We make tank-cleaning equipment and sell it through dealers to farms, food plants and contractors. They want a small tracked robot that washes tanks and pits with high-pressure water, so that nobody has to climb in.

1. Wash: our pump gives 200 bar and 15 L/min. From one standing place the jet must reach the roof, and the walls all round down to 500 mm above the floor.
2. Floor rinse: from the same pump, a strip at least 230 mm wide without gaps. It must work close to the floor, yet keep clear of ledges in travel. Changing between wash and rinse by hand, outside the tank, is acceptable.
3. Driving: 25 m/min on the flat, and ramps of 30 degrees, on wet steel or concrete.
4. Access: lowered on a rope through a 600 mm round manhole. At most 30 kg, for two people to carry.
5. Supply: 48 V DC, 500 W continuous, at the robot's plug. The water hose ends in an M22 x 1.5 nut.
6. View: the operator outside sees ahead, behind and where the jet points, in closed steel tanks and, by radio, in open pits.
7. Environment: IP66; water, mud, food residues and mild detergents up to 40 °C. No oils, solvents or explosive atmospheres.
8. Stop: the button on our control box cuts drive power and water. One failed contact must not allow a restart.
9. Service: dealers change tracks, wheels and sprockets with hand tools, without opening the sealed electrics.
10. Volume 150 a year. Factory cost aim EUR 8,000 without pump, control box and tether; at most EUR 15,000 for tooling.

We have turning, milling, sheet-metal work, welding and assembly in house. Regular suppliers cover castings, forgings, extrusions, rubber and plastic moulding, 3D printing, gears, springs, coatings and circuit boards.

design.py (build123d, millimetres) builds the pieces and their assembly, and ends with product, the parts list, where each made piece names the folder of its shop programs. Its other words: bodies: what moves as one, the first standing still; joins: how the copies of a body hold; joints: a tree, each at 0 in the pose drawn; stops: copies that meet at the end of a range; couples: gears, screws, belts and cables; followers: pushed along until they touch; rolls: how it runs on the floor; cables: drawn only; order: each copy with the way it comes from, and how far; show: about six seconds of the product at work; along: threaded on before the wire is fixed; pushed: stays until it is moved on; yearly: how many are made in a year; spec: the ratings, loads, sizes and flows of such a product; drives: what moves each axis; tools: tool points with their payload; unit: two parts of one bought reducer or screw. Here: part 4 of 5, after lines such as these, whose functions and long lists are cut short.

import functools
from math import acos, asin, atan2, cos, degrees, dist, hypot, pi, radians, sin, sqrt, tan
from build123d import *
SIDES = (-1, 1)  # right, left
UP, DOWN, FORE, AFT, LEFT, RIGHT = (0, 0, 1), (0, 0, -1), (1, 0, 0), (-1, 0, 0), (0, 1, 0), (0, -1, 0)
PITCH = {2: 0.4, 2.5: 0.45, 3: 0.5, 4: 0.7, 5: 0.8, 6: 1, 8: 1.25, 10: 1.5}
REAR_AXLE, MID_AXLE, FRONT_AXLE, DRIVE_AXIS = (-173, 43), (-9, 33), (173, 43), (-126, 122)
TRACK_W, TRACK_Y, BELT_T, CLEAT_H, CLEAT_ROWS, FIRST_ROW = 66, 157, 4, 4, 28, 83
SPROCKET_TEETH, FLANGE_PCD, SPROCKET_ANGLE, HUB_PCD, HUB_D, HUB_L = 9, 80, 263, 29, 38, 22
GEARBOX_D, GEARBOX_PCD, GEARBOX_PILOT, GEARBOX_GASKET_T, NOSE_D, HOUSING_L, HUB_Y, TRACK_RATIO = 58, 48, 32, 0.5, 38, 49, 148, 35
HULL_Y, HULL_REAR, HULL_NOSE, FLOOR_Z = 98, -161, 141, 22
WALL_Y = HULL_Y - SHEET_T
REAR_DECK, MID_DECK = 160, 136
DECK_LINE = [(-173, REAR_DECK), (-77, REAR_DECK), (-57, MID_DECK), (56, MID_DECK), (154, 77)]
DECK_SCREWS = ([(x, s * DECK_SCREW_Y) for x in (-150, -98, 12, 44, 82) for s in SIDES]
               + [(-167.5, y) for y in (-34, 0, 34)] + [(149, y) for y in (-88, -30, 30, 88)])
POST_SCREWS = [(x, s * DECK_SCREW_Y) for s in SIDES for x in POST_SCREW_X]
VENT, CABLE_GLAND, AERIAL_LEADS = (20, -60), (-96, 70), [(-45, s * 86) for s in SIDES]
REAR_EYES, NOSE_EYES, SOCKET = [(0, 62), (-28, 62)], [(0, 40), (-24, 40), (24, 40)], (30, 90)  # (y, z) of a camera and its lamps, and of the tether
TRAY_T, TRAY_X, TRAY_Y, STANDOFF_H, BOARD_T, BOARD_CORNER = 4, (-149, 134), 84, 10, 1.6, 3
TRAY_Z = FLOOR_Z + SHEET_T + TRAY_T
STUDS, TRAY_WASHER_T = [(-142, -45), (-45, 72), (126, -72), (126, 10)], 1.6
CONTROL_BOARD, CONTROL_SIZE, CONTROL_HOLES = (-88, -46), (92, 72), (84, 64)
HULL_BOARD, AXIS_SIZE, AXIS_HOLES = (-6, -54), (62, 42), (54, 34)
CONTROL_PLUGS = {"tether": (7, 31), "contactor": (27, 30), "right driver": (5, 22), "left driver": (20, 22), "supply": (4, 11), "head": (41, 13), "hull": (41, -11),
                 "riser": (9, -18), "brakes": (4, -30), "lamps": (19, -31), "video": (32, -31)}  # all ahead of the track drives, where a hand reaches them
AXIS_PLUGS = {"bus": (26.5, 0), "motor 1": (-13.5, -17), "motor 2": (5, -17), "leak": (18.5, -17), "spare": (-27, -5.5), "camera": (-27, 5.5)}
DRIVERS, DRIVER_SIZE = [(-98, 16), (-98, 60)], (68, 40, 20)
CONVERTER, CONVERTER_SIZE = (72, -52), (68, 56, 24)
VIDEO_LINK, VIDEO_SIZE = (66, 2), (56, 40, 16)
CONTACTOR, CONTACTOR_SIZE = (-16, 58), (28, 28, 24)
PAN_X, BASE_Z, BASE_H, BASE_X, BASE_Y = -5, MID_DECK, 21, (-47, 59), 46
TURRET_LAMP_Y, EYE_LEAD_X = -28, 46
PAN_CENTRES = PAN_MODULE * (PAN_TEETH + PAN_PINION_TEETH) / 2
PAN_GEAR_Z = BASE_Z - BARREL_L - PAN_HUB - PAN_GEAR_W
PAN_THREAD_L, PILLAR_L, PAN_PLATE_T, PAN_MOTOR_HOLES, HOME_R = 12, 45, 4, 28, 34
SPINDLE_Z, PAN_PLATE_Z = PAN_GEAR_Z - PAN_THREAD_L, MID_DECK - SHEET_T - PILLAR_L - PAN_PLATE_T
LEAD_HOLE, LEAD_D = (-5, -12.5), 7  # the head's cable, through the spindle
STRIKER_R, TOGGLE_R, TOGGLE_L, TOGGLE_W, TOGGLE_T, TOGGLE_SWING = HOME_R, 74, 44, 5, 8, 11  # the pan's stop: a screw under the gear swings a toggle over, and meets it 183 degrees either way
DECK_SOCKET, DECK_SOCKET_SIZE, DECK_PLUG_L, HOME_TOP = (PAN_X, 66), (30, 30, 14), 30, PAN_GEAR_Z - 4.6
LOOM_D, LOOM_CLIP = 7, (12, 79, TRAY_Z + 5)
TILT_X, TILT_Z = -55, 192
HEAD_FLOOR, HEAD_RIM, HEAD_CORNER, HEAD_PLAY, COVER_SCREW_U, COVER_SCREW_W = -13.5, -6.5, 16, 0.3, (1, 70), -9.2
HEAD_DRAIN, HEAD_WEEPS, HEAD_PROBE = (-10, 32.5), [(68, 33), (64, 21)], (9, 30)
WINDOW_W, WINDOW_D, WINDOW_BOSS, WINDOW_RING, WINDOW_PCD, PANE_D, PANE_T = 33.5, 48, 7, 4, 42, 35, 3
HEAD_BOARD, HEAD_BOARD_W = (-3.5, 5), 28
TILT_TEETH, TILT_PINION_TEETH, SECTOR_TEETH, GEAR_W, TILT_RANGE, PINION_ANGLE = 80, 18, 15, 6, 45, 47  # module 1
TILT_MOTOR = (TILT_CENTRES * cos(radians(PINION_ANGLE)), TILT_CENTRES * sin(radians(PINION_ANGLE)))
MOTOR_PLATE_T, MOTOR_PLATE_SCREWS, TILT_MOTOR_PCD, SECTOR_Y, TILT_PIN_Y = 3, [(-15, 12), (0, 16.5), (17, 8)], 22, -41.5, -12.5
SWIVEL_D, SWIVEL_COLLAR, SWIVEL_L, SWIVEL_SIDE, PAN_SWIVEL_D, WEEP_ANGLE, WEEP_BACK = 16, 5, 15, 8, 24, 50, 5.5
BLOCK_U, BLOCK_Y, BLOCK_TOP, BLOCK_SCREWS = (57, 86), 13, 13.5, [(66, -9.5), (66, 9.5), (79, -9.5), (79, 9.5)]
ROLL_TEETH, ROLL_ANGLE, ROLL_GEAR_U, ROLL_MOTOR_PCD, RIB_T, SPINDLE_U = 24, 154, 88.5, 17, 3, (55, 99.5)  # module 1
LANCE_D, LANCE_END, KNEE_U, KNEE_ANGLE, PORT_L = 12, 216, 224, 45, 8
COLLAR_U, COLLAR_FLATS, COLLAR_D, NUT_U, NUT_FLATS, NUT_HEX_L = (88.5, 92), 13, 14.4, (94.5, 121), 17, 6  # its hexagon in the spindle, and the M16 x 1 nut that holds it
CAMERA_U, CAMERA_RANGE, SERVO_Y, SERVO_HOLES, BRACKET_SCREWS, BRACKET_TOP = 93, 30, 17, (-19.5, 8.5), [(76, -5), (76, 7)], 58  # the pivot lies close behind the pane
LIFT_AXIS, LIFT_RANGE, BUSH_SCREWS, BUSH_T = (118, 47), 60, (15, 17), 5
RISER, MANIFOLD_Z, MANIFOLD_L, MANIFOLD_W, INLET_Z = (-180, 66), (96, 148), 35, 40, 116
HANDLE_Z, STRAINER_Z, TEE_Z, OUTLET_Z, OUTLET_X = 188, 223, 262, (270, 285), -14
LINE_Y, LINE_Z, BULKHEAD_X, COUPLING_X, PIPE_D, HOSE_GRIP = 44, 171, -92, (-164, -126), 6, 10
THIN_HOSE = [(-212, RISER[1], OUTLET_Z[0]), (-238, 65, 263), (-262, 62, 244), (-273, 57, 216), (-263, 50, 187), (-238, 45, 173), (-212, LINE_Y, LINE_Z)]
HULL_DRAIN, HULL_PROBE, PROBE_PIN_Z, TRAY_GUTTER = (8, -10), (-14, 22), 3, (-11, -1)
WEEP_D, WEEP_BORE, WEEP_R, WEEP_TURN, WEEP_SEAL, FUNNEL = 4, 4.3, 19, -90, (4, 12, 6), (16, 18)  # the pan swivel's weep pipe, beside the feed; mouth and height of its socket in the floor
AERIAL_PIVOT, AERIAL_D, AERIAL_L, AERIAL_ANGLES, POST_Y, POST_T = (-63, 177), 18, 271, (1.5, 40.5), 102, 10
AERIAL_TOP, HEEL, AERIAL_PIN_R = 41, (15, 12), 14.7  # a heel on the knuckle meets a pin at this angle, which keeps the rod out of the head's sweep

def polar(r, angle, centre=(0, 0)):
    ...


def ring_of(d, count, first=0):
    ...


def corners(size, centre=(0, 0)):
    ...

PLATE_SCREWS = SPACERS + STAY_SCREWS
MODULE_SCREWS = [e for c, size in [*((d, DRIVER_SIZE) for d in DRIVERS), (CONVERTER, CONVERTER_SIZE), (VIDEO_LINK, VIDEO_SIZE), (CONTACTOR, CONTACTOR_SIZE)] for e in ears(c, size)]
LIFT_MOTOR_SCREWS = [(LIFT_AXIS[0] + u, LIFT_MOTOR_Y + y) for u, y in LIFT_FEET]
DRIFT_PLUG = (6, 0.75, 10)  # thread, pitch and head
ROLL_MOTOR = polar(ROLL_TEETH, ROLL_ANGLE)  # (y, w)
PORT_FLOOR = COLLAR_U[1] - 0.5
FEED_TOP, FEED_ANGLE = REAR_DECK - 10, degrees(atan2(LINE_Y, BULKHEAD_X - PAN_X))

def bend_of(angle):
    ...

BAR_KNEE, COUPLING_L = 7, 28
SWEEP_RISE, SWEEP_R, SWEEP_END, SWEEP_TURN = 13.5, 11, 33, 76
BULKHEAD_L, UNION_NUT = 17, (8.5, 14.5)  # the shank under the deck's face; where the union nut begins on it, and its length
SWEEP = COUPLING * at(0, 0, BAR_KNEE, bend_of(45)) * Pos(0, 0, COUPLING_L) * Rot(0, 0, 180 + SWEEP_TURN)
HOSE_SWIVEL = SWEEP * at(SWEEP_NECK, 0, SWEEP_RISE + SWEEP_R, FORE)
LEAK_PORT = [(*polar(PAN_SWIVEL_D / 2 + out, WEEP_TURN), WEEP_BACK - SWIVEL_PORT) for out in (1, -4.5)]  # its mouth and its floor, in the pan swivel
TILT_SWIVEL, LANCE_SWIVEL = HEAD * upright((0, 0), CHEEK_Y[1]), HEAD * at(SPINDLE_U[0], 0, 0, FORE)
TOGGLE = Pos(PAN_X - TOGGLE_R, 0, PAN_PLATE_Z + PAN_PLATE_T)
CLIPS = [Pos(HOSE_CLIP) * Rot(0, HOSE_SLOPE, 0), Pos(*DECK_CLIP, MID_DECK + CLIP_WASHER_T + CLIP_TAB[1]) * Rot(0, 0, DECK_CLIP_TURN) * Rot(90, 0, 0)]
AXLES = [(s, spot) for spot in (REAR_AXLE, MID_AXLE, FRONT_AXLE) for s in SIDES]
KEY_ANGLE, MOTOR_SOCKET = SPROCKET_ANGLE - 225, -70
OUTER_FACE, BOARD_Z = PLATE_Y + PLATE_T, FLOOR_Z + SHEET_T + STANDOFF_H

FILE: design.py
# ---------------------------------------------------------------- the product

def each(name, *numbers):
    """Copies 1 to n of a piece, or from one number to another."""
    first, last = (1, *numbers)[-2:]
    return [f"{name}-{k}" for k in range(first, last + 1)]


def one(*names):
    return [f"{name}-1" for name in names]


def of_side(k, name, count=1):
    """The copies on the right (0) or on the left (1)."""
    return each(name, k * count + 1, (k + 1) * count)


def put(copies, way=None, travel=40):
    step = {"put": [copies] if isinstance(copies, str) else copies}
    return step if way is None else {**step, "from": list(way), "travel": travel}


def group(name, steps, way, travel):
    return [{"group": name, "steps": steps}, put("@" + name, way, travel)]


def thread(is_male, d, pitch, start, end):
    start, end = ([0, 0, p] if isinstance(p, (int, float)) else list(p) for p in (start, end))
    return {"male": is_male, "d": d, "pitch": pitch, "from": start, "to": end}


def male(d, pitch, start, end):
    return thread(True, d, pitch, start, end)


def female(d, pitch, start, end):
    return thread(False, d, pitch, start, end)


def tapped_holes(m, spots, depth):
    return [female(m, PITCH[m], (*spot, 0), (*spot, -depth)) for spot in spots]


def made(material, finish, **more):
    return {"material": material, "finish": finish, **more}


def bought(name, material, finish, grams, *threads):
    return {"bought": name, "material": material, "finish": finish, "grams": grams, **({"threads": list(threads)} if threads else {})}


def spot_on(place, *point):
    return [round(v, 2) for v in (place * Pos(*point)).position]


def lead(d, finish, *stops):
    """A cable through points; a body's name holds for the points after it, and a pair is a point with its direction."""
    body, points = "frame", []
    for stop in stops:
        if isinstance(stop, str):
            body = stop
        else:
            points.append((body, *(stop if len(stop) == 2 else (stop, None))))
    through = []
    for k, (body, point, way) in enumerate(points):
        near = [Vector(p[1]) for p in points[max(k - 1, 0):k + 2]]
        way = way or sum(((b - a).normalized() for a, b in zip(near, near[1:])), Vector())
        through.append([body, list(point), [round(v, 3) for v in Vector(way).normalized()]])
    return {"d": d, "finish": finish, "through": through}


def in_head(u, y, w):
    return TILT_X + u, y, TILT_Z + w


V2A, V4A, ALU, ACETAL, GEAR_STEEL, BRONZE = "stainless steel 304", "stainless steel 316", "aluminium 6061-T6", "acetal (POM)", "alloy steel 42CrMo4", "phosphor bronze"
BRIGHT, SATIN, BLACK, WHITE, BRASS = "stainless steel", "aluminium", "black plastic", "#efece6 paint", "brass CW617N"
MADE = {
    **{name: made(V2A, BRIGHT) for name in ("Hull floor", "Hull wall", "Hull rim", "Rim bar", "Deck", "Right side plate", "Left side plate", "Plate spacer", "Stub axle", "Front axle", "Jack block",
                                            "Sprocket hub", "Shaft washer", "Drive shaft", "Lift shaft", "Pan motor plate", "Spray shelf", "Manifold pad", "Tow eye", "Pan sleeve", "Shaft gland nut", "Stop toggle", "Hose post",
                                            "Nose stay", "Weep socket")},
    **{name: made(V4A, BRIGHT) for name in ("Pan spindle", "Tilt shaft", "Head pipe", "Feed pipe", "Weep pipe", "Manifold")},
    **{name: made(ALU, SATIN) for name in ("Drive housing", "Turret base", "Yoke", "Head tray", "Tilt housing", "Tilt motor plate", "Pinion steady", "Lance block", "Window ring", "Lift arm", "Spray bar", "Aerial post")},
    **{name: made(GEAR_STEEL, "blackened steel") for name in ("Pan gear", "Pan pinion", "Tilt sector", "Tilt pinion")},
    **{name: made(BRONZE, "bronze") for name in ("Roll pinion", "Shaft gland", "Lift bush")},
    **{name: made(ACETAL, "#2b3038 plastic") for name in ("Front wheel", "Middle wheel", "Rear wheel")},
    **{name: made("foam", "black rubber") for name in ("Deck gasket", "Rear gasket")}, "Gearbox gasket": made("rubber NBR", "black rubber"),
    **{name: made("PA12", "grey plastic") for name in ("Camera bracket", "Board carrier")},
    **{name: made("FR4", "green plastic") for name in ("Control board", "Axis board")},
    "Lance spindle": made(V4A, BRIGHT, threads=[female(16, 1, SPINDLE_U[1], PORT_FLOOR + 1.5)]), "Lance nut": made(V2A, BRIGHT, threads=[male(16, 1, NUT_U[0], SPINDLE_U[1] + 1.5)]),
    "Lance": made(V4A, BRIGHT, threads=[male(10, 1, LANCE_END + 2, LANCE_END + PORT_L)]),
    "Track": made("rubber NR", "#3a3d44 rubber"), **{name: made(ACETAL, BLACK) for name in ("Sprocket", "Inner flange", "Outer flange")}, "Hub cap": made(ALU, "black anodised aluminium"),
    "Head cover": made("PA12", WHITE), "Window": made("acrylic", "clear"), "Board tray": made("aluminium 5052-H32", SATIN),
}
STANDARD = {
    "ISO7380 M3x6": ("Board screw", "Grease screw"), "ISO7380 M3x8": ("Carrier screw", "Cover screw"),
    "ISO7380 M4x8": ("Deck screw", "Bar screw", "Sector screw", "Clip screw"), "ISO7380 M4x12": ("Slot screw", "Jack block screw", "Shelf screw", "Pan motor screw", "Drive housing screw"),
    "ISO7380 M6x12": ("Shaft screw",), "ISO7380 M6x20": ("Wheel screw",),
    "ISO4762 M2x6": ("Roll motor screw",), "ISO4762 M3x6": ("Module screw", "Deck socket screw"), "ISO4762 M4x16": ("Hub screw", "Post screw"), "ISO4762 M4x25": ("Gearbox screw",), "ISO4762 M4x40": ("Manifold screw",),
    "ISO4762 M4x45": ("Flange screw",), "ISO4762 M5x12": ("Yoke screw",), "ISO4762 M4x8": ("Pan striker",), "ISO4762 M5x8": ("Toggle stop",), "ISO4762 M5x10": ("Tilt stop",),
    "ISO10642 M3x8": ("Motor plate screw", "Block screw", "Toe screw", "Tilt motor screw"), "ISO10642 M3x10": ("Housing screw",), "ISO10642 M4x10": ("Bush screw",), "ISO10642 M4x12": ("Pillar screw",),
    "ISO10642 M5x12": ("Plate screw",), "ISO4026 M5x35": ("Jack screw",), "TAPPING 2.2x6.5": ("Servo screw", "Head board screw", "Bracket screw"), "TAPPING 2.2x9.5": ("Window screw",),
    "ISO10511 M4": ("Tray nut", "Clip nut"), "ISO7040 M10": ("Axle nut",), "ISO4035 M5": ("Jack nut",), "ISO4035 M12x1": ("Panel nut",),
    "ISO4035 M12x1.5": ("Gland nut", "Bulkhead nut"), "ISO4035 M16x1": ("Socket nut",), "ISO7089 M4": ("Slot washer",), "ISO7089 M6": ("Toggle washer", "Clip washer"),
    "ISO4762 M3x10": ("Steady screw",), "ISO2338 3x10": ("Steady pin",), "ISO2338 2x6": ("Cover pin",), "STANDOFF M3x10": ("Standoff",), "MAGNET 4x3": ("Home magnet",), "GLAND M12": ("Cable gland",),
    "BEARING 6002": ("Drive bearing inner", "Drive bearing outer"),
    "BEARING 6801": ("Tilt bearing inner", "Tilt bearing outer", "Lance bearing inner", "Lance bearing outer"),
    "ORING 34x2": ("Housing O-ring",), "ORING 9.5x1.5": ("Lift O-ring",), "ORING 12x1.5": ("Yoke O-ring", "Tilt O-ring"), "ORING 30x2.5": ("Window O-ring",), "ORING 4x1.5": ("Lance O-ring",),
}
GRADES = {"BEARING": {}, "MAGNET": {}, "GLAND": {"material": "brass C360", "finish": "nickel"}, "ORING": {"material": "rubber NBR"}}  # all other standard parts are A2 stainless
TRACK_UNIT = "planetary gearbox 35:1 with flat brushless motor 48 V 120 W, Hall sensors and 24 V brake"
PAN_UNIT, LIFT_UNIT = "worm gear motor 24 V 25 W 200:1 with encoder", "worm gear motor 24 V 15 W 600:1 with hollow shaft and absolute encoder"
TILT_UNIT, ROLL_UNIT = "planetary gear motor 28 x 78 mm 24 V 15 W 231:1 with encoder", "planetary gear motor 22 x 56 mm 24 V 5 W 157:1 with absolute encoder"
SERVO_UNIT, VALVE_UNIT, SELECTOR_UNIT = "micro servo 5 V 1 W", "ball valve DN8 315 bar", "three-way plug valve DN5 250 bar, hand-set"
PAN_SWIVEL_UNIT, SWIVEL_UNIT = "high-pressure swivel M10x1 350 bar with leak port", "miniature high-pressure swivel M8x1 350 bar with leak port"
SWEEP_UNIT = "swept hose end DN6 with live swivel 280 bar and swivel nut M10x1"
KNEE_BACK = LANCE_END - KNEE_U
BOUGHT = {
    "Track gearbox": bought(TRACK_UNIT, "steel C45", "steel", 520, *tapped_holes(4, ring_of(GEARBOX_PCD, 4, 45), 12)),
    "Track output": bought(TRACK_UNIT, "steel C45", "steel", 190), "Track stator": bought(TRACK_UNIT, "steel C45", "black paint", 400),
    "Track rotor": bought(TRACK_UNIT, "steel C45", "steel", 210), "Track brake": bought(TRACK_UNIT, "steel C45", "dark grey paint", 210),
    "Pan motor": bought(PAN_UNIT, "zinc", "zinc", 400, *tapped_holes(4, corners((PAN_MOTOR_HOLES,) * 2), 9)), "Pan output": bought(PAN_UNIT, "steel C45", "steel", 25),
    "Lift motor": bought(LIFT_UNIT, "zinc", "zinc", 380), "Lift output": bought(LIFT_UNIT, "steel C45", "steel", 45),
    "Tilt motor": bought(TILT_UNIT, "steel C45", "steel", 240, *tapped_holes(3, ring_of(TILT_MOTOR_PCD, 4), 6.5)), "Tilt output": bought(TILT_UNIT, "steel C45", "steel", 8),
    "Roll motor": bought(ROLL_UNIT, "steel C45", "steel", 90, *tapped_holes(2, ring_of(ROLL_MOTOR_PCD, 2, 90), 4.5)), "Roll output": bought(ROLL_UNIT, "steel C45", "steel", 7),
    "Camera servo": bought(SERVO_UNIT, "ABS", BLACK, 12), "Servo spline": bought(SERVO_UNIT, "brass C360", "brass", 1),
    "Head camera": bought("camera module 2 MP with lens 100 degrees wide, 5 V 1 W", "ABS", BLACK, 10),
    "Drive camera": bought("sealed camera M12x1 24 V 2 W", V4A, BRIGHT, 30, male(12, 1, 0, -10)),
    "Lamp": bought("sealed LED lamp M12x1 24 V 3 W", ALU, SATIN, 14, male(12, 1, 0, -10)),
    "Home switch": bought("Hall switch M4 5 V", V2A, BRIGHT, 4, male(4, 0.7, 0, 8)),
    "Track driver": bought("brushless motor driver 48 V 10 A", ALU, "black anodised aluminium", 110),
    "Converter": bought("DC-DC converter 48 V to 24 V 150 W with 5 A input fuse", ALU, SATIN, 190), "Video link": bought("three-channel video link with two-wire line port and radio, 24 V 5 W", ALU, "blue paint", 60),
    "Contactor": bought("safety contactor 60 V 30 A with mirror contact, coil 24 V 2 W", "PBT-GF30", BLACK, 45),
    "Tether socket": bought("IP68 panel socket, 12 pins, 48 V 15 A", "brass C360", "nickel", 70, male(16, 1, 0, -11), male(20, 1, 22, 34)),
    "Tether plug": bought("IP68 cable plug, 12 pins, 48 V 15 A", "zinc", "nickel", 110, female(20, 1, 22, 34)),
    **{name: bought("latching connector pair, 22 contacts and 2 coaxial, 24 V 3 A", "PBT-GF30", BLACK, 12) for name in ("Deck socket", "Deck plug")},
    "Loom clip": bought("self-adhesive cable clip 7 mm", "PA6", BLACK, 1), "Valve plug": bought("IP68 in-line cable plug and socket, 2 pins, 24 V 3 A", "PA6", BLACK, 4),
    "Aerial": bought("fibreglass aerial 2.4 GHz with knuckle", "PA6-GF30", "white paint", 85, female(5, 0.8, (0, 9.5, 0), (0, -2.5, 0))),
    "Vent": bought("IP68 breather M12x1", V2A, BRIGHT, 35, male(12, 1, 0, -9)),
    **{name: bought(kind, "rubber EPDM", "black rubber", 0.3) for name, kind in (("Deck grommet", "sealing grommet for 2 mm cable"), ("Head grommet", "sealing grommet for 4 mm cable"), ("Lead seal", "sealing insert for 4 mm cable"))},
    **{name: bought("weld stud ISO 13918 PT M4x12", V2A, BRIGHT, 1.3, male(4, 0.7, 1.5, 12)) for name in ("Tray stud", "Clip stud")}, "Deck spacer": bought("spacer ring 4.3x7x2", V2A, BRIGHT, 0.4),
    "Pan bearing inner": bought("stainless ball bearing S6008-2RS", "stainless steel 420", "steel", 70), "Pan bearing outer": bought("stainless ball bearing S6008-2RS", "stainless steel 420", "steel", 125),
    "Wheel bearing inner": bought("stainless ball bearing S6001-2RS", "stainless steel 420", "steel", 7), "Wheel bearing outer": bought("stainless ball bearing S6001-2RS", "stainless steel 420", "steel", 15),
    "Pinion bearing inner": bought("stainless ball bearing W 618/6, 6x13x3.5", "stainless steel 420", "steel", 0.7), "Pinion bearing outer": bought("stainless ball bearing W 618/6, 6x13x3.5", "stainless steel 420", "steel", 1.2),
    "Wheel seal": bought("shaft seal 16x28x7 double lip, stainless spring", "rubber NBR", "black rubber", 4), "Gland seal": bought("flat seal for M20 glands 20x26x1.2", "rubber NBR", "black rubber", 0.3),
    "Track cord": bought("endless aramid cord ply 60x1, rubber-dipped", "fabric", "#3a3d44 rubber", 70),
    "Ring nut": bought("ring nut KM8", "steel C45", "blackened steel", 85, female(40, 1.5, 0, 9)),
    "Pillar": bought("hexagon pillar M4x45", V2A, BRIGHT, 19, male(4, 0.7, PILLAR_L, PILLAR_L + 10), female(4, 0.7, 0, 10)),
    "Drive seal": bought("shaft seal 18x32x7 double lip", "rubber FKM", "black rubber", 5), "Pan seal": bought("shaft seal 48x68x7", "rubber NBR", "black rubber", 18),
    "Tilt seal": bought("shaft seal 12x18x3", "rubber NBR", "black rubber", 0.6), "Lance seal": bought("shaft seal 16x22x3", "rubber NBR", "black rubber", 0.8),
    "Cover washer": bought("bonded sealing washer M3", V2A, BRIGHT, 0.2), "Leak probe": bought("leak probe 5 V, self-adhesive", "ABS", BLACK, 1),
    "Weep nipple": bought("barb nipple M5 for 3 mm tube", V4A, BRIGHT, 2, male(5, 0.8, 0, -7)), "Weep seal": bought("shaft seal 4x12x6", "rubber NBR", "black rubber", 0.8),
    "Weep elbow": bought("banjo elbow M5 with compression end for 4 mm tube", V4A, BRIGHT, 8, male(5, 0.8, 0, -4)),
    "Drain valve": bought("IP66 breather drain M12x1 with float, normally open", V4A, BRIGHT, 13, male(12, 1, 0, 10)),
    "Drain nut": bought("castellated locknut M12x1 for breather drains", V4A, BRIGHT, 8, female(12, 1, 2.5, 7)),
    "Hub sleeve": bought("flanged compression limiter for M4, 6x7", V2A, BRIGHT, 1), "Drift plug": bought("blanking plug M6x0.75 with O-ring", V2A, BRIGHT, 2, male(*DRIFT_PLUG[:2], 0, -3.5)),
    **{name: bought(f"shoulder screw ISO 7379 6x{length}", V2A, BRIGHT, 6, male(5, 0.8, 0, -9.5)) for name, length in (("Aerial screw", 12), ("Toggle screw", 10))},
    "Aerial pin": bought("dowel pin ISO 2338 5 m6 x 16", V2A, BRIGHT, 2.5), "Hose clip": bought("rubber-lined P-clip DIN 3016 11x12", V2A, BRIGHT, 7),
    "Cover seal": bought("endless 3 mm cord of closed-cell silicone foam", "foam", "black rubber", 1.2), "Base seal": bought("O-ring 110x2", "rubber NBR", "black rubber", 1.4),
    **{name: {**bought(f"circlip DIN 471 {size}", "spring steel", "blackened steel", 0.6), "flexible": True} for name, size in (("Drive circlip", "15x1"), ("Lance circlip", "12x1"))},
    **{name: bought(f"parallel key DIN 6885 {size}", "steel C45", "steel", grams) for name, size, grams in (("Drive key", "4x4x16", 2), ("Hub key", "5x5x18", 3), ("Pan key", "6x6x10", 2.5), ("Tilt key", "B 4x4x14", 1.8))},
    "Lift pin": bought("spring pin ISO 8752 4x20", "stainless spring steel 301", BRIGHT, 1.3), "Tilt pin": bought("spring pin ISO 8752 5x22", "stainless spring steel 301", BRIGHT, 2.2),
    # 0.55 of squeeze gives 210 N, and friction of 0.5 N m against the rod's 0.11
    "Aerial spring washer": bought("stack of three disc springs DIN 2093 B 12.5, free 2.55", "stainless spring steel 301", BRIGHT, 1.1),
    "Sector washer": bought("mudguard washer 4.3x16x1", V2A, BRIGHT, 1.5), "Tray washer": bought("heavy washer DIN 7349 4.3x12x1.6", V2A, BRIGHT, 1.2),
    "Pan swivel spindle": bought(PAN_SWIVEL_UNIT, V4A, BRIGHT, 25, male(10, 1, 0, 9)), "Pan swivel body": bought(PAN_SWIVEL_UNIT, V4A, BRIGHT, 85, female(5, 0.8, *LEAK_PORT)),
    "Swivel spindle": bought(SWIVEL_UNIT, V4A, BRIGHT, 8, male(8, 1, 0, 7)), "Swivel body": bought(SWIVEL_UNIT, V4A, BRIGHT, 34),
    "Knee": bought("45 degree elbow with 1/4 inch quick coupling 280 bar", BRASS, "brass", 36, female(10, 1, KNEE_BACK, KNEE_BACK + PORT_L + 0.6)),
    "Jet nozzle": bought("0 degree quick-connect nozzle 1.3 mm", V2A, "#b8323c plastic", 12),
    "Fan nozzle": bought("fan nozzle M8x1 65 degrees", V4A, BRIGHT, 6, male(8, 1, 0, -6)), "Bar plug": bought("socket plug DIN 906 M12x1.5", V2A, "dark grey paint", 6, male(12, 1.5, 0, -8)),
    "Bar coupling": bought("45 degree swivel elbow 280 bar", BRASS, "brass", 48, male(8, 1, 0, -6),
                           female(10, 1, *(Vector(0, 0, BAR_KNEE) + Vector(bend_of(45)) * k for k in (COUPLING_L, COUPLING_L - 11)))),
    "Hose sweep": bought(SWEEP_UNIT, V2A, BRIGHT, 30, male(10, 1, 0, -10)), "Sweep ferrule": bought(SWEEP_UNIT, BRASS, "nickel", 20),
    **{name: bought(f"crimped hose end {size} with swivel nut M10x1", V2A, BRIGHT, grams, male(10, 1, 0, -7)) for name, size, grams in (("Upper ferrule", "DN4", 16), ("Lower ferrule", "DN4 long", 30), ("Thick ferrule", "DN6", 24))},
    "Thin hose": bought("high-pressure hose DN4 400 bar", "rubber NBR", "black rubber", 15),
    "Hose coupling": bought("quick coupling M10x1 280 bar", BRASS, "brass", 65, female(10, 1, 0, 8.5), female(10, 1, COUPLING_X[1] - COUPLING_X[0], COUPLING_X[1] - COUPLING_X[0] - 8.5)),
    "Bulkhead": bought("bulkhead elbow DIN 2353 6L 315 bar", V4A, BRIGHT, 60, male(12, 1.5, 0, -BULKHEAD_L), male(10, 1, *((COUPLING_X[1] - BULKHEAD_X - k, 0, LINE_Z - REAR_DECK) for k in (0, 7)))),
    "Union nut": bought("union nut with cutting ring DIN 2353 6L", V4A, BRIGHT, 11, female(12, 1.5, 0, BULKHEAD_L - UNION_NUT[0] + 1)),
    "Inlet": bought("pressure-washer nipple M22x1.5 with screen", V2A, BRIGHT, 45, male(14, 1.5, 0, -8), male(22, 1.5, 19, 6)),
    "Jet valve": bought("normally closed pilot-operated solenoid cartridge valve for water, M20x1.5, 250 bar, 20 l/min, 24 V 18 W, IP69", V4A, "black paint", 330, male(20, 1.5, 0, 11)),
    "Pressure sensor": bought("miniature pressure transmitter 250 bar 24 V", V4A, BRIGHT, 28, male(10, 1, 0, -7)),
    "Ball valve": bought(VALVE_UNIT, BRASS, "#9a8570 paint", 230, male(14, 1.5, MANIFOLD_Z[1] - HANDLE_Z, MANIFOLD_Z[1] - HANDLE_Z - 8), female(14, 1.5, STRAINER_Z - HANDLE_Z, STRAINER_Z - HANDLE_Z - 9)),
    "Valve handle": bought(VALVE_UNIT, V2A, "#d6cf3a paint", 40),
    "Strainer": bought("in-line strainer M14x1.5 280 bar, 0.25 mm mesh", BRASS, "brass", 130, male(14, 1.5, 0, -8), female(14, 1.5, TEE_Z - STRAINER_Z, TEE_Z - STRAINER_Z - 9)),
    "Selector valve": bought(SELECTOR_UNIT, V2A, BRIGHT, 75, male(14, 1.5, 0, -8), *(female(10, 1, (OUTLET_X, 0, z - TEE_Z), (OUTLET_X + 7.5, 0, z - TEE_Z)) for z in OUTLET_Z)),
    "Valve head": bought(SELECTOR_UNIT, V2A, BRIGHT, 13),
}

HANDS = ("right", "left")
WHEELS = [(f"{HANDS[k]} {where.lower()} wheel", f"{where} wheel-{k + 1}") for where in ("Rear", "Middle", "Front") for k in (0, 1)]
TRACK_UNIT_PARTS = ("Track gearbox", "Track output", "Track stator", "Track rotor", "Track brake")
SPROCKET_PARTS = {"Track output": 1, "Drive bearing inner": 2, "Drive shaft": 1, "Drive circlip": 1, "Drive key": 1, "Hub key": 1, "Sprocket hub": 1, "Shaft washer": 1,
                  "Shaft screw": 1, "Sprocket": 1, "Hub sleeve": 4, "Hub screw": 4, "Inner flange": 1, "Outer flange": 1, "Flange screw": SPROCKET_TEETH}
BODIES = {
    "frame": one("Hull floor"),
    **{f"{hand} sprocket": [c for name, count in SPROCKET_PARTS.items() for c in of_side(k, name, count)] for k, hand in enumerate(HANDS)},
    **{f"{hand} rotor": of_side(k, "Track rotor") for k, hand in enumerate(HANDS)},
    **{body: [copy] + of_side(k, "Wheel bearing outer", 2) + of_side(k, "Wheel seal", 2) for k, (body, copy) in enumerate(WHEELS)},
    "turret": one("Pan spindle", "Pan sleeve", "Lead seal", "Pan key", "Pan gear", "Home magnet", "Pan striker", "Ring nut", "Pan swivel spindle", "Yoke O-ring", "Yoke", "Tilt shaft", "Tilt pin", "Tilt sector", "Tilt key",
                  "Sector washer", "Sector screw", "Swivel spindle") + each("Pan bearing inner", 2) + each("Yoke screw", 4) + each("Tilt bearing inner", 2) + each("Tilt O-ring", 2),
    "pan pinion": one("Pan output", "Pan pinion"), "stop toggle": one("Stop toggle"),
    "head": one("Head tray", "Tilt housing", "Head grommet", "Tilt motor plate", "Tilt motor", "Head pipe", "Lance block", "Roll motor", "Camera bracket", "Camera servo", "Board carrier",
                "Cover seal", "Head cover", "Window O-ring", "Window", "Window ring", "Lance seal", "Tilt stop", "Drift plug", "Pinion steady", "Pinion bearing outer", "Cover pin")
            + ["Axis board-2", "Drain valve-2", "Leak probe-2"] + each("Weep nipple", 2)
            + [c for name, count in {"Housing screw": 4, "Toe screw": 2, "Steady pin": 2, "Steady screw": 2,
                                     "Tilt bearing outer": 2, "Tilt seal": 2, "Motor plate screw": 3, "Tilt motor screw": 4, "Swivel body": 2, "Block screw": 4, "Lance bearing outer": 2,
                                     "Roll motor screw": 2, "Bracket screw": 2, "Servo screw": 2, "Carrier screw": 3, "Head board screw": 4, "Cover washer": 4, "Cover screw": 4, "Window screw": 4}.items() for c in each(name, count)],
    "tilt pinion": one("Tilt output", "Tilt pinion", "Pinion bearing inner"),
    "lance": one("Lance spindle", "Lance circlip", "Lance O-ring", "Lance", "Lance nut", "Knee", "Jet nozzle") + each("Lance bearing inner", 2) + ["Swivel spindle-2"],
    "roll pinion": one("Roll output", "Roll pinion"),
    "camera": one("Servo spline", "Head camera"),
    "lifting frame": one("Lift output", "Lift shaft", "Spray shelf", "Spray bar", "Bar coupling", "Hose sweep")
                     + [c for name, count in {"Lift O-ring": 2, "Lift arm": 2, "Lift pin": 3, "Shelf screw": 4, "Bar screw": 4, "Fan nozzle": 4, "Bar plug": 2}.items() for c in each(name, count)],
    "hose end": one("Sweep ferrule"),
    **{f"{hand} aerial": of_side(k, "Aerial") + of_side(k, "Aerial screw") for k, hand in enumerate(HANDS)},
    "valve handle": one("Valve handle"), "selector plug": one("Valve head"),
}


def hinge(name, on, moves, point, axis, **more):
    return {"name": name, "type": "hinge", "on": on, "moves": moves, "at": list(point), "axis": list(axis), **more}

JOINTS = [
    *[hinge(f"{hand} {name}", "frame", f"{hand} {body}", (DRIVE_AXIS[0], s * y, DRIVE_AXIS[1]), LEFT)
      for s, hand in zip(SIDES, HANDS) for name, body, y in (("track", "sprocket", TRACK_Y), ("rotor", "rotor", WALL_Y / 2))],
    *[hinge(body, "frame", body, (x, s * TRACK_Y, z), LEFT) for (body, _), (s, (x, z)) in zip(WHEELS, AXLES)],
    # no catch holds the pan: the controller raises the head before it swings the lance past the riser
    hinge("pan", "frame", "turret", (PAN_X, 0, BASE_Z), UP, range=[-180, 180], after={"tilt": TILT_RANGE}),
    hinge("pan pinion", "frame", "pan pinion", (PAN_X, -PAN_CENTRES, PAN_GEAR_Z), UP),
    hinge("stop toggle", "frame", "stop toggle", spot_on(TOGGLE, 0, 0, 0), UP, range=[-TOGGLE_SWING, TOGGLE_SWING]),
    hinge("tilt", "turret", "head", in_head(0, 0, 0), RIGHT, range=[0, TILT_RANGE]),
    hinge("tilt pinion", "head", "tilt pinion", in_head(TILT_MOTOR[0], SECTOR_Y, TILT_MOTOR[1]), RIGHT),
    hinge("nozzle", "head", "lance", in_head(BLOCK_U[1], 0, 0), FORE),
    hinge("roll pinion", "head", "roll pinion", in_head(ROLL_GEAR_U, *ROLL_MOTOR), FORE),
    hinge("camera", "head", "camera", in_head(CAMERA_U, 0, WINDOW_W), RIGHT, range=[-CAMERA_RANGE, CAMERA_RANGE]),
    hinge("lift", "frame", "lifting frame", (LIFT_AXIS[0], 0, LIFT_AXIS[1]), RIGHT, range=[-LIFT_RANGE, 0]),
    hinge("hose swivel", "lifting frame", "hose end", spot_on(HOSE_SWIVEL, 0, 0, 0), Axis.Z.located(HOSE_SWIVEL).direction),
    *[hinge(f"{hand} aerial", "frame", f"{hand} aerial", (AERIAL_PIVOT[0], s * POST_Y, AERIAL_PIVOT[1]), LEFT, range=[-angle, AERIAL_TOP - angle], holds_by=[f"Aerial post-{k + 1}", f"Aerial-{k + 1}"])
      for k, (s, hand, angle) in enumerate(zip(SIDES, HANDS, AERIAL_ANGLES))],
    hinge("valve", "frame", "valve handle", (*RISER, HANDLE_Z), FORE, range=[0, 90], holds_by=one("Ball valve", "Valve handle")),
    hinge("selector", "frame", "selector plug", (*RISER, TEE_Z), UP, range=[0, 90], holds_by=one("Selector valve", "Valve head")),
]


def pressed(copies, others):
    others = [others] * len(copies) if isinstance(others, str) else others
    return [[a, b, "press"] for a, b in zip(copies, others)]


def twice(copies):
    return [c for c in copies for _ in range(2)]


JOINS = [
    # tight TIG seams, from outside but for the spacers and the rim's long sides; the studs are stud-welded
    *[[wall, other, "weld"] for k, wall in enumerate(each("Hull wall", 2)) for other in one("Hull floor", "Hull rim", "Rim bar") + of_side(k, "Plate spacer", 4) + of_side(k, "Nose stay")],
    *[["Hull floor-1", other, "weld"] for other in one("Hull rim", "Rim bar", "Manifold pad", "Weep socket") + each("Tray stud", 4)], ["Manifold pad-1", "Tow eye-1", "weld"],
    ["Rim bar-1", "Hull rim-1", "weld"], ["Rear gasket-1", "Deck gasket-1", "glue"],
    *pressed(each("Standoff", 8), "Board tray-1"),
    *pressed(each("Drive bearing outer", 4), twice(each("Drive housing", 2))), *pressed(each("Drive bearing inner", 4), twice(each("Drive shaft", 2))), *pressed(each("Drive seal", 2), each("Drive housing", 2)),
    *[join for name in ("Wheel bearing outer", "Wheel seal") for join in pressed(each(name, 12), twice([copy for _, copy in WHEELS]))],
    *[[track, cord, "overmould"] for track, cord in zip(each("Track", 2), each("Track cord", 2))],
    *pressed(each("Pan bearing outer", 2) + one("Pan seal"), "Turret base-1"), *pressed(each("Pan bearing inner", 2), "Pan spindle-1"), ["Home magnet-1", "Pan gear-1", "glue"],
    ["Head camera-1", "Servo spline-1", "press"], ["Weep seal-1", "Weep socket-1", "press"],
    *pressed(each("Tilt bearing outer", 2) + each("Tilt seal", 2) + one("Head grommet"), "Tilt housing-1"), *pressed(each("Deck grommet", 3), "Deck-1"), ["Lead seal-1", "Pan spindle-1", "press"],
    *pressed(each("Lance bearing outer", 2), "Lance block-1"), *pressed(each("Lance bearing inner", 2), "Lance spindle-1"), ["Lance seal-1", "Head cover-1", "glue"],
    *pressed(each("Lift pin", 3), each("Lift arm", 2) + one("Lift output")), ["Tilt pin-1", "Yoke-1", "press"], *pressed(each("Aerial pin", 2), each("Aerial post", 2)),
    *pressed(each("Steady pin", 2) + one("Pinion bearing outer"), "Pinion steady-1"), ["Pinion bearing inner-1", "Tilt output-1", "glue"], ["Cover pin-1", "Head tray-1", "glue"],
    ["Hose post-1", "Deck-1", "weld"], ["Clip stud-1", "Deck-1", "weld"], ["Loom clip-1", "Board tray-1", "glue"], ["Leak probe-1", "Hull floor-1", "glue"], ["Leak probe-2", "Head tray-1", "glue"],
    # retaining compound keeps the keyed pinions on their shafts, and the sector from knocking on its key; it is of medium strength, and lets go to a puller
    *[[f"{axis} pinion-1", f"{axis} output-1", "glue"] for axis in ("Pan", "Tilt", "Roll")], ["Tilt sector-1", "Tilt shaft-1", "glue"],
    # thread lock on what turns or shakes; it lets go with a spanner
    *[[screw, other, "glue"] for screw, other in zip(each("Shaft screw", 2) + each("Hub screw", 8) + each("Wheel screw", 6) + one("Ring nut", "Sector screw"),
                                                     each("Drive shaft", 2) + twice(twice(each("Sprocket hub", 2))) + each("Stub axle", 4) + each("Front axle", 2) + one("Pan spindle", "Tilt shaft"))],
    *[[screw, other, "glue"] for screw, other in zip(each("Aerial screw", 2) + each("Swivel spindle", 2) + one("Pan swivel spindle", "Toggle screw", "Pan striker", "Tilt stop"),
                                                     each("Aerial", 2) + one("Tilt shaft", "Lance spindle", "Pan spindle", "Pan motor plate", "Pan gear", "Tilt housing"))],
    ["Knee-1", "Lance-1", "glue"],  # locked square to a corner of the lance's hexagon
    *[["Feed pipe-1", end, "crimp"] for end in one("Union nut", "Pan swivel body")], *[["Head pipe-1", end, "crimp"] for end in each("Swivel body", 2)], ["Weep pipe-1", "Weep elbow-1", "crimp"],
    *[["Thin hose-1", end, "crimp"] for end in one("Upper ferrule", "Lower ferrule")],
    ["Jet nozzle-1", "Knee-1", "snap"],
]


def bearing(name, k):
    return [f"{name} bearing inner-{k}", f"{name} bearing outer-{k}"]


def side_steps(k):
    """One side's drive, plate and running gear."""
    out, inward, mine = (0, SIDES[k], 0), (0, -SIDES[k], 0), functools.partial(of_side, k)
    # the outer bearing goes onto the bare shaft by its inner ring, and with it into the housing by its outer ring;
    # a flat ram then takes both rings of the inner bearing, while a stepped anvil backs shaft and housing: no force passes through the balls
    shaft = group(f"{HANDS[k]} drive shaft", [put(mine("Drive shaft")), put(bearing("Drive", 2 * k + 2), inward, 70)], out, 90)
    steps = group(f"{HANDS[k]} drive housing", [
        put(mine("Drive housing")), *shaft, put(bearing("Drive", 2 * k + 1), inward), put(mine("Drive seal"), out),
        put(mine("Drive circlip"), inward), put(mine("Housing O-ring"), inward), put(mine("Drive key") + mine("Hub key"), (cos(radians(KEY_ANGLE)), 0, sin(radians(KEY_ANGLE))))], out, 60) + [put(mine("Gearbox screw", 4), out)]
    steps += group(f"{HANDS[k]} side plate", [
        put(one(f"{HANDS[k].capitalize()} side plate")), put([f"Stub axle-{k + 1}", f"Stub axle-{k + 3}"] + mine("Front axle") + mine("Jack block"), out), put([f"Axle nut-{k + 1}", f"Axle nut-{k + 3}"], inward),
        put(mine("Slot washer", 4) + mine("Lift bush"), inward), put(mine("Slot screw", 4) + mine("Jack block screw", 2), inward), put(mine("Bush screw", 4), out),
        put(mine("Jack screw"), AFT), put(mine("Jack nut"), AFT)], out, 90)
    steps += [put(mine("Plate screw", len(PLATE_SCREWS)) + mine("Drive housing screw", 4), out), put(mine("Sprocket hub"), out), put(mine("Shaft washer"), out), put(mine("Shaft screw"), out)]
    steps += group(f"{HANDS[k]} sprocket", [
        put(mine("Inner flange")), put(mine("Sprocket"), out), put(mine("Outer flange"), out), put(mine("Flange screw", SPROCKET_TEETH), out, 50)], out, 60) + [put(mine("Hub sleeve", 4), out), put(mine("Hub screw", 4), out)]
    for n in (k, k + 2, k + 4):
        steps += group(WHEELS[n][0], [put(WHEELS[n][1]), put(bearing("Wheel", 2 * n + 1), inward), put(bearing("Wheel", 2 * n + 2), out),
                                      put(f"Wheel seal-{2 * n + 1}", inward), put(f"Wheel seal-{2 * n + 2}", out)], out, 60)
        steps += [put(f"Hub cap-{n + 1}", out), put(f"Wheel screw-{n + 1}", out)]
    # the ring, with the cord that is moulded into it, is walked on with the front axle slid back
    return steps + [{"put": mine(name), "in_place": "wound"} for name in ("Track cord", "Track")]


def onto_deck(name, spots):
    """Square to the deck: from above, and on the nose's slope."""
    return [put([f"{name}-{k + 1}" for k, (x, _) in enumerate(spots) if (x > DECK_LINE[3][0]) == sloping], way) for sloping, way in ((False, UP), (True, SLOPE))]


FEED_WAY = (*polar(1, FEED_ANGLE), 0)
LANCE_STEPS = [
    # the front bearing goes onto the bare spindle, and a split plate behind the gear presses its outer ring into the block;
    # a flat ram then takes both rings of the rear one, while a stepped anvil backs spindle and block
    put("Lance block-1"), *group("lance spindle", [put("Lance spindle-1"), put(bearing("Lance", 2), AFT)], FORE, 50), put(bearing("Lance", 1), AFT), put("Lance circlip-1", AFT),
    put(one("Roll motor", "Roll output"), AFT), put(each("Roll motor screw", 2), FORE), put("Roll pinion-1", FORE), put(["Swivel spindle-2", "Swivel body-2"], AFT), put("Head pipe-1", LEFT),
    put(["Swivel spindle-1", "Swivel body-1"], AFT)]
WORKS_STEPS = [
    put("Tilt housing-1"), put("Tilt seal-1", RIGHT), put("Tilt seal-2", LEFT), put(bearing("Tilt", 1), RIGHT), put(bearing("Tilt", 2), LEFT), put("Head grommet-1", FORE),
    put("Tilt motor plate-1", RIGHT), put(each("Motor plate screw", 3) + one("Tilt stop"), RIGHT), {"group": "lance drive", "steps": LANCE_STEPS}, {"put": ["@lance drive"], "path": [[0, 8, 0], [0, 0, 3], [60, 0, 0]]},
    put(one("Tilt motor", "Tilt output"), LEFT, 90), put(each("Tilt motor screw", 4), RIGHT), put("Tilt pinion-1", RIGHT), put("Tilt sector-1", RIGHT),
    *group("steady", [put("Pinion steady-1"), put(bearing("Pinion", 1), LEFT), put(each("Steady pin", 2), LEFT)], RIGHT, 40), put(each("Steady screw", 2), LEFT, 90)]
HEAD_STEPS = [put("Head tray-1"), put("Drain valve-2", DOWN), put(["Cover pin-1", "Leak probe-2"] + each("Weep nipple", 2), UP), *group("head works", WORKS_STEPS, UP, 70),
              put(each("Housing screw", 4) + each("Toe screw", 2) + each("Block screw", 4), DOWN), put("Cover seal-1", DOWN)]
CAMERA_STEPS = [put("Camera bracket-1"), put(one("Camera servo", "Servo spline"), LEFT), put(each("Servo screw", 2), LEFT), put("Head camera-1", RIGHT)]
COVER_STEPS = [put("Head cover-1"), {"group": "head camera", "steps": CAMERA_STEPS}, {"put": ["@head camera"], "path": [[-10, 0, 0], [0, 0, -90]]}, put(each("Bracket screw", 2), DOWN, 90)]
TURRET_STEPS = [
    put("Turret base-1"), put(bearing("Pan", 1), UP), put("Pan sleeve-1", DOWN), put(bearing("Pan", 2), DOWN), put("Pan seal-1", UP), put("Pan spindle-1", UP, 90), put("Pan key-1", FORE), put("Lamp-4", FORE), put("Grease screw-1", RIGHT),
    put("Base seal-1", DOWN), put(one("Yoke O-ring", "Lead seal"), UP), *group("yoke", [put("Yoke-1"), put("Tilt O-ring-1", RIGHT), put("Tilt O-ring-2", LEFT)], UP, 40), put(each("Yoke screw", 4), UP),
    # the swivel's hexagon is turned with a spanner to draw the shaft in, and is tightened against the pin before the board covers it
    *group("head", HEAD_STEPS, UP, 70), put("Tilt shaft-1", RIGHT, 80), put("Tilt pin-1", DOWN, 120), put("Tilt key-1", RIGHT), put("Sector washer-1", UP, 70), put("Sector screw-1", RIGHT),
    put("Drift plug-1", UP), put("Board carrier-1", UP), put(each("Carrier screw", 3), UP), put("Axis board-2", UP), put(each("Head board screw", 4), UP), *group("cover", COVER_STEPS, UP, 90),
    *[put(of_side(k, name, 2), out) for name in ("Cover washer", "Cover screw") for k, out in enumerate((RIGHT, LEFT))]]
DECK_STEPS = [
    put("Deck-1"), put(one("Hose post", "Clip stud"), UP), put("Hose clip-1", LEFT), put("Clip screw-1", LEFT), put("Clip washer-1", UP), put("Hose clip-2", UP), put("Clip nut-1", UP),
    put(one("Vent", "Cable gland", "Bulkhead") + each("Deck grommet", 2), UP), put(["Panel nut-6", "Gland nut-1", "Bulkhead nut-1", "Deck grommet-3"], DOWN), *group("turret", TURRET_STEPS, UP, 90),
    put(each("Pillar", 4), DOWN), *group("pan wheel", [put("Pan gear-1"), put("Home magnet-1", DOWN)], DOWN, 50), put("Ring nut-1", DOWN), put("Pan striker-1", DOWN),
    *group("pan drive", [put("Pan motor plate-1"), put(one("Pan motor", "Pan output", "Home switch"), DOWN), put(each("Pan motor screw", 4), UP), put("Pan pinion-1", UP),
                         put(one("Stop toggle") + each("Toggle stop", 2), UP), put("Toggle washer-1", UP), put("Toggle screw-1", UP),
                         put(one("Deck socket", "Deck plug"), UP), put(each("Deck socket screw", 2), UP)], DOWN, 50), put(each("Pillar screw", 4), DOWN),
    *group("water feed", [put(one("Pan swivel body", "Pan swivel spindle")), put("Feed pipe-1", FEED_WAY), put("Union nut-1", UP)], DOWN, 130),
    put("Weep elbow-1", (*polar(1, FEED_ANGLE + WEEP_TURN), 0)), put("Weep pipe-1", DOWN)]
TRAY_STEPS = [
    put("Board tray-1"), put(each("Standoff", 8), DOWN), put(one("Control board", "Axis board", "Converter", "Video link", "Contactor", "Loom clip") + each("Track driver", 2), UP), put(one("Lift motor", "Lift output"), UP),
    put(each("Board screw", 8) + each("Module screw", len(MODULE_SCREWS + LIFT_MOTOR_SCREWS)), UP)]
SLOPE = (DECK_LINE[3][1] - DECK_LINE[4][1], 0, DECK_LINE[4][0] - DECK_LINE[3][0])
ORDER = [
    put("Hull floor-1"), put(each("Tray stud", 4) + one("Weep socket"), UP), put("Manifold pad-1", AFT), put("Tow eye-1", AFT),
    *[step for k, out in enumerate((RIGHT, LEFT)) for step in group(f"{HANDS[k]} wall", [put(of_side(k, "Hull wall")), put(of_side(k, "Plate spacer", 4), out)], out, 40)], put("Hull rim-1", UP), put("Rim bar-1", UP),
    put("Nose stay-1", RIGHT), put("Nose stay-2", LEFT),
    put(one("Drain valve", "Weep seal"), DOWN, 14), put(one("Drain nut", "Leak probe"), UP, 140),
    {"group": "board tray", "steps": TRAY_STEPS}, {"put": ["@board tray"], "path": [[0, 0, 13], [-3, 0, 0], [0, 0, 140]]}, put(each("Tray washer", 4), UP), put(each("Tray nut", 4), UP),
    put(one("Tether socket", "Drive camera", "Lamp"), AFT), put(one("Socket nut") + each("Panel nut", 2), FORE), {"put": each("Panel nut", 3, 5), "path": [[0, 0, 20], [-12, 0, 8], [0, 0, 60]]}, put(["Drive camera-2"] + each("Lamp", 2, 3), FORE),
    *[{"put": [nut], "path": [[0, -3 * s, 0], [-60, 0, 0], [0, 0, 130]]} for nut, s in zip(each("Shaft gland nut", 2), SIDES)],
    put("Lift shaft-1", RIGHT, 260), put("Lift O-ring-1", RIGHT), put("Lift O-ring-2", LEFT), put("Gland seal-1", RIGHT), put("Gland seal-2", LEFT), put("Shaft gland-1", RIGHT), put("Shaft gland-2", LEFT),
    put("Lift arm-1", RIGHT), put("Lift arm-2", LEFT), put(each("Lift pin", 2), FORE), put("Lift pin-3", UP, 60),
    put("Gearbox gasket-1", LEFT), put("Gearbox gasket-2", RIGHT),
    *[{"put": [f"{name}-{k + 1}" for name in TRACK_UNIT_PARTS], "path": [[0, -7 * s, 0], [6, 0, 0], [0, 0, 90]]} for k, s in enumerate(SIDES)],
    *side_steps(0), *side_steps(1),
    put("Deck gasket-1", UP), put("Rear gasket-1", UP), *onto_deck("Deck spacer", DECK_SCREWS + POST_SCREWS), *group("deck", DECK_STEPS, UP, 140), *onto_deck("Deck screw", DECK_SCREWS),
    *[step for k, out in enumerate((RIGHT, LEFT)) for step in group(f"{HANDS[k]} aerial post", [put(of_side(k, "Aerial post")), put(of_side(k, "Aerial pin"), out)], UP, 40)],
    put(each("Post screw", 4), UP), put(each("Aerial", 2), UP, 60),
    put("Aerial spring washer-1", RIGHT), put("Aerial spring washer-2", LEFT), put("Aerial screw-1", RIGHT), put("Aerial screw-2", LEFT),
    *group("spray row", [put("Spray bar-1"), put(each("Fan nozzle", 4), FORE), put("Bar plug-1", RIGHT), put("Bar plug-2", LEFT), put("Bar coupling-1", AFT), put(one("Hose sweep", "Sweep ferrule"), (-1, 0, 1)),
                         put("Spray shelf-1", DOWN), put(each("Bar screw", 4), DOWN)], UP, 60), put(each("Shelf screw", 4), UP),
    put("Hose coupling-1", AFT),
    *group("riser", [put("Manifold-1"), put("Inlet-1", AFT), put("Pressure sensor-1", RIGHT), put("Jet valve-1", DOWN, 50), put(one("Ball valve", "Valve handle"), UP), put("Strainer-1", UP),
                     put(one("Selector valve", "Valve head"), UP)], AFT, 60), put(each("Manifold screw", 4), AFT, 50), put("Thick ferrule-1", AFT),
    *group("lance hose", [put("Thin hose-1"), put(one("Upper ferrule", "Lower ferrule"), FORE)], AFT, 40),
    put("Lance O-ring-1", FORE), *group("lance", [put("Lance-1"), *group("lance nut", [put("Lance nut-1"), put("Lance seal-1", AFT)], FORE, 140), put("Knee-1", FORE)], FORE, 50),
    put("Window O-ring-1", FORE), put("Window-1", FORE), put("Window ring-1", UP, 60), put(each("Window screw", 4), FORE), put("Jet nozzle-1", bend_of(KNEE_ANGLE)), put("Valve plug-1", RIGHT, 15), put("Tether plug-1", AFT),
]


def socket(centre, size, k):
    return centre[0] + k * size[0] * 0.3, centre[1], TRAY_Z + size[2] - 5


def control(plug):
    return CONTROL_BOARD[0] + CONTROL_PLUGS[plug][0], CONTROL_BOARD[1] + CONTROL_PLUGS[plug][1], BOARD_Z + BOARD_T + 1


def hull_axis(plug):
    return HULL_BOARD[0] + AXIS_PLUGS[plug][0], HULL_BOARD[1] + AXIS_PLUGS[plug][1], BOARD_Z + BOARD_T + 1


def head_axis(plug):
    return in_head(HEAD_BOARD[0] - AXIS_PLUGS[plug][1], HEAD_BOARD[1] + AXIS_PLUGS[plug][0], HEAD_BOARD_W + BOARD_T + 1)


def run(d, finish, *corners_, body="frame"):
    """A cable along straight runs, with every corner rounded to three and a half diameters."""
    points, r = [Vector(c) for c in corners_], 3.5 * d
    ways = [(b - a).normalized() for a, b in zip(points, points[1:])]
    stops = [(points[0], ways[0])]
    for point, come, go in zip(points[1:], ways, ways[1:]):
        leg = r * tan(radians(come.get_angle(go)) / 2)
        stops += [(point - come * leg, come), (point + go * leg, go)]
    stops.append((points[-1], ways[-1]))
    stops = [b for a, b in zip([None] + stops, stops) if a is None or (b[0] - a[0]).dot(b[1]) > 0.5]
    return lead(d, finish, body, *(([round(v, 2) for v in point], tuple(way)) for point, way in stops))


def over(point, z):
    return *point[:2], z


def jump(d, finish, a, b, z, *between, body="frame"):
    """From one upright plug to another, at height z."""
    return run(d, finish, a, over(a, z), *(over(p, z) for p in between), over(b, z), b, body=body)


def joined(*parts):
    return {**parts[0], "through": [stop for part in parts for stop in part["through"]]}


def barb(place, d, port):
    """The tip of a swivel's weep barb, and the way that it points."""
    root, tip = (Vector(spot_on(place, *polar(r, WEEP_ANGLE), WEEP_BACK - port)) for r in (0, d / 2 + 4))
    return tuple(tip), tuple(tip - root)


def through_clip(place):
    return [(spot_on(place, x, 0, 0), tuple(Vector(spot_on(place, 10, 0, 0)) - place.position)) for x in (-6, 6)]


RED, GREY, JET, TUBE = "red rubber", "grey rubber", "black rubber", "blue plastic"
SOCKET_TAIL, GLAND_TOP, EYE_Z = (HULL_REAR + 11, *SOCKET), REAR_DECK + 22, BASE_Z + BASE_H / 2
LEAD_X, LEAD_Y, EYE_X = PAN_X + LEAD_HOLE[0], LEAD_HOLE[1], PAN_X + EYE_LEAD_X
DECK_SOCKET_Z, LOOM_END, LAMP_LANE = PAN_PLATE_Z + PAN_PLATE_T + DECK_SOCKET_SIZE[2] / 2, (-47, 20, 42), [(107, -21, 38), (28, -21, 38), (-36, -29, 42), (-56, -62, 56)]
video, converter, contactor = (functools.partial(socket, *unit) for unit in ((VIDEO_LINK, VIDEO_SIZE), (CONVERTER, CONVERTER_SIZE), (CONTACTOR, CONTACTOR_SIZE)))
right_driver, left_driver = (functools.partial(socket, spot, DRIVER_SIZE) for spot in DRIVERS)
motor_socket = lambda s, r: (polar(r, MOTOR_SOCKET, DRIVE_AXIS)[0], s * 36, polar(r, MOTOR_SOCKET, DRIVE_AXIS)[1])
tail = lambda dy, out: (SOCKET_TAIL[0] + out, SOCKET[0] + dy, SOCKET[1] - 2)
gland = lambda dx, dy, z: (CABLE_GLAND[0] + dx, CABLE_GLAND[1] + dy, z)
deck_rear = lambda dy, out=0: (DECK_SOCKET[0] - DECK_SOCKET_SIZE[1] / 2 - out, DECK_SOCKET[1] + dy, DECK_SOCKET_Z)
deck_top = lambda dx, dy, out=0: (DECK_SOCKET[0] + dx, DECK_SOCKET[1] + dy, DECK_SOCKET_Z + DECK_SOCKET_SIZE[2] / 2 + out)
rear_tail, nose_tail = lambda k, out=0: (HULL_REAR + 10 + out, *REAR_EYES[k]), lambda k, out=0: (HULL_NOSE - 10 - out, NOSE_EYES[k][0], NOSE_EYES[k][1] - 2)
from_loom = lambda d, finish, end, z, *between: run(d, finish, LOOM_END, (LOOM_END[0], 0, LOOM_END[2]), *between, over(end, z), end)

# Rails
#   48 V, 15 A: control box (isolated supply behind an RCD, 16 A breaker) -> tether (2 x 2.5 mm2) -> socket -> contactor -> both track drivers (5 A peak each);
#     socket -> converter (5 A input fuse). All these leads have 1.5 mm2, which the breaker protects.
#   Earth: the tether's earth core -> socket -> a stud of the hull, which also leads the jet's static charge away.
#   24 V, 6 A: converter -> control board. Always on, through fuses of 1, 1 and 0.5 A: logic, video link and cameras; lamps and pressure sensor; the stop loops.
#   24 V switched, 4 A: two relays in series -> fuses -> head's bridges (1.5 A), hull's bridges (2.5 A), track brakes (0.75 A), jet valve (1.25 A), pump release (0.25 A).
#   5 V, 1 A: a regulator on each board -> its controller, encoders, home switch, leak probe, servo and head camera.
# Tether: 48 V (2 pins), earth, the stop loops and their feed (3), pump release, RS-485 and its ground (3), and a screened pair (2) that takes the video link's three pictures to the box.
# Stop: the button on the control box opens two loops of opposite polarity, one for each relay; a short between them blows their fuse. Either relay drops the switched rail,
#   and with it the contactor, which holds itself from that rail: the drives lose power, the brakes fall in and the jet valve shuts. The tether's pump release falls too,
#   so the box stops the pump and opens its dump valve. Each relay holds itself and needs a start edge of its own, and the controller can drop either,
#   so one welded contact restarts nothing; before a start, a test current proves both contacts open, and a mirror contact the contactor. No two sockets of the control board are alike.
# Track motors and Hall sensors: the two brushless drivers. Track brakes, lamps, jet valve: FETs on the control board.
# Pan and lift motors, their encoders, home switch, hull's leak probe: the hull's axis board. Tilt and nozzle motors, their encoders, servo, head's leak probe: the head's.
#   Each bridge limits at the current of its drive's peak torque: pan 1.48 A, lift 0.98 A, tilt 0.74 A, nozzle 0.34 A.
#   A wet probe stops the robot as the button does. Pan and tilt find their zero slowly on their stops; the home switch checks the pan's count at every pass.
CABLES = [
    lead(9, "#e8642c rubber", ((HULL_REAR - 102, *SOCKET), AFT), (-300, 34, 78), (-345, 38, 38), (-395, 46, 8), ((-450, 56, 4), AFT)),
    lead(11, JET, ((THIN_HOSE[0][0] - 2, RISER[1], OUTLET_Z[1]), AFT), (-236, 59, 279), (-248, 41, 264), (-246, 19, 247), (-234, 0, 232), (-218, -17, 221), (-197, -35, 212), (-169, -53, 203),
         *through_clip(CLIPS[0]), ((-70, -67, 163), (1, -0.08, -0.66)), *through_clip(CLIPS[1]),
         ((-1, -94, 146), (0.67, -0.73, 0.1)), ((25, -123, 154), (0.77, -0.57, 0.27)), ((43, -131, 160), (0.95, -0.13, 0.29)), ((62, -128, 165), (0.9, 0.38, 0.21)), ((78, -116, 168), (0.62, 0.78, 0.07)),
         ((86, -98, 168), (0.2, 0.98, -0.07)), ((83, -59, 161), (-0.21, 0.95, -0.24)), ((77, -20, 153), (-0.04, 1, -0.07)), "hose end",
         (spot_on(SWEEP, SWEEP_END, 0, SWEEP_RISE + SWEEP_R), tuple(Vector(spot_on(SWEEP, -1, 0, 0)) - SWEEP.position))),
    # weep tubes: what passes a swivel's seal comes out under the head, where it is seen
    lead(3, TUBE, "head", barb(TILT_SWIVEL, SWIVEL_D, SWIVEL_COLLAR + SWIVEL_SIDE), (in_head(22, 29, 14), FORE), (in_head(54, 32, 10), FORE), (in_head(*HEAD_WEEPS[0], HEAD_FLOOR + 8), DOWN)),
    lead(3, TUBE, "head", barb(LANCE_SWIVEL, SWIVEL_D, SWIVEL_COLLAR + SWIVEL_SIDE), (in_head(55, 18, 15), (1, 0.6, 0)), (in_head(*HEAD_WEEPS[1], 4), DOWN), (in_head(*HEAD_WEEPS[1], HEAD_FLOOR + 8), DOWN)),
    # 48 V
    run(4, RED, tail(3, 0), tail(3, 9), (-122, 52, 74), (-100, 66, 72), over(contactor(-1), 72), contactor(-1)),
    run(4, RED, tail(-1, 0), tail(-1, 8), (-124, 16, 77), (-70, -24, 76), (-30, -24, 62), (30, -22, 52), (66, -14, 62), (96.5, -14, 66), over(converter(1.2), 66), converter(1.2)),
    # the feed pipe comes down with the deck, so no lead lies over it: the right driver's goes round behind its upright, the thin ones pass under it
    jump(4, RED, contactor(0), left_driver(-1), 66, (-44, 70), (-96, 72)), jump(4, RED, contactor(0), right_driver(-1), 62, (-44, 80), (-132, 80), (-132, 40)),
    run(4, JET, motor_socket(-1, 36), motor_socket(-1, 53), over(right_driver(0), 68), right_driver(0)),
    run(4, JET, motor_socket(1, 36), motor_socket(1, 53), over(left_driver(0), 62), left_driver(0)),
    run(2, "green rubber", tail(1, 0), tail(1, 8), (STUDS[0][0], 14, 50), (*STUDS[0], 50), (*STUDS[0], TRAY_Z + 7)),
    # 24 V and signals
    run(3, RED, converter(0.85), over(converter(0.85), 64), (92, -86, 64), (-60, -86, 60), over(control("supply"), 60), control("supply")),
    run(2.5, GREY, tail(-4, 0), tail(-4, 7), (-130, 18, 70), over(control("tether"), 62), control("tether")),
    run(2, GREY, control("contactor"), over(control("contactor"), 62), (-61, 0, 60), (-55, 12, 34), (-55, 38, 34), (-2, 38, 34), (-2, 38, 60), over(contactor(1), 60), contactor(1)),
    jump(2, GREY, control("right driver"), right_driver(1), 53),
    run(2, GREY, control("left driver"), over(control("left driver"), 51), (-70, -8, 51), (-61, 6, 51), (-60, 20, 42), (-60, 42, 42), (-60, 60, 57), over(left_driver(1), 57), left_driver(1)),
    *[run(2, GREY, (DRIVE_AXIS[0], s * 13, DRIVE_AXIS[1] - 25), (DRIVE_AXIS[0], s * 13, 84 - 2 * s), (-126, -40, 70), over(control("brakes"), 62), control("brakes")) for s in SIDES],
    run(3, GREY, control("hull"), over(control("hull"), 50), over(hull_axis("bus"), 50), hull_axis("bus")),
    run(2.5, GREY, control("video"), over(control("video"), 52), (-46, -28, 52), (24, -20, 46), (32, 2, 57), over(video(-1), 57), video(-1)),
    run(2.5, JET, hull_axis("motor 1"), over(hull_axis("motor 1"), 46), (-2, -46, 46), (26, -30, 46), (26, 28, 46), (30, 30, 80), (32, 53, 80), (32, 53, 66)),
    run(1.5, GREY, (*HULL_PROBE, TRAY_Z), (*HULL_PROBE, 40), (14, -24, 44), over(hull_axis("leak"), 48), hull_axis("leak")),
    # the video pair to the tether, and the hull's cameras and lamps
    run(2, JET, tail(-6.5, 0), tail(-6.5, 7), (-129, 4, 76), (-92, -4, 54), (-50, -2, 59), (-7, -16, 43), (26, -7, 49), (44, -8, 51), over(video(0.5), 51), video(0.5)),
    run(2, JET, rear_tail(0), rear_tail(0, 16), (-110, -7, 58), (-50, -7, 56), (-30, -22, 48), (30, -16, 50), (48, -6, 56), over(video(0), 56), video(0)),
    run(2, JET, nose_tail(0), nose_tail(0, 25), over(nose_tail(0, 25), 56), over(video(0), 56), video(0)),
    run(2, JET, rear_tail(1), rear_tail(1, 16), over(control("lamps"), 58), control("lamps")),
    run(2, JET, nose_tail(1), nose_tail(1, 12), *LAMP_LANE, over(control("lamps"), 56), control("lamps")),
    run(2, JET, nose_tail(2), nose_tail(2, 24), *LAMP_LANE, over(control("lamps"), 56), control("lamps")),
    # the loom has 275 from its clip to the deck's plug, which is mated with the deck held 140 up; it then folds into the nose, away from the gears
    lead(LOOM_D, GREY, ((DECK_SOCKET[0] + DECK_SOCKET_SIZE[1] / 2 + DECK_PLUG_L, DECK_SOCKET[1], DECK_SOCKET_Z), FORE), ((63, 42, 95), RIGHT), ((64, 26, 92), RIGHT), ((86, 3, 84), FORE), ((108, 26, 76), LEFT),
         ((106, 56, 75), (-0.2, 1, 0)), ((84, 79, 62), (-1, 0.15, -0.9)), ((40, *LOOM_CLIP[1:]), AFT), (LOOM_CLIP, AFT), ((-22, 79, 38), (-1, 0, 0.25)), ((-47, 54, 43), RIGHT), (LOOM_END, RIGHT)),
    from_loom(4, GREY, control("head"), 66, (-60, -8, 66)), from_loom(3, GREY, control("riser"), 64, (-60, -30, 60)),
    from_loom(2.5, JET, hull_axis("motor 2"), 49, (-36, -34, 50)), from_loom(1.5, GREY, hull_axis("spare"), 48, (-40, -30, 48)), from_loom(3, JET, video(1), 60, (-28, -20, 42), (24, -18, 43), (44, -10, 60)),
    # the deck's leads, tied to the pillars above the gears
    run(2.5, JET, (79, -37, 70), (79, -22, 70), (50, -12, 112), (42, 44, 116), deck_top(8, -8, 13), deck_top(8, -8)),
    run(1.5, GREY, (PAN_X, HOME_R, PAN_PLATE_Z - 10), (PAN_X, HOME_R, 68), over(deck_rear(-10, 10), 72), deck_rear(-10, 10), deck_rear(-10)),
    run(2, JET, (PAN_X + BASE_X[1] - 10, TURRET_LAMP_Y, EYE_Z), (EYE_X, TURRET_LAMP_Y, EYE_Z - 6), (EYE_X, TURRET_LAMP_Y, 121), (39, 46, 121), deck_top(8, 0, 18), deck_top(8, 0)),
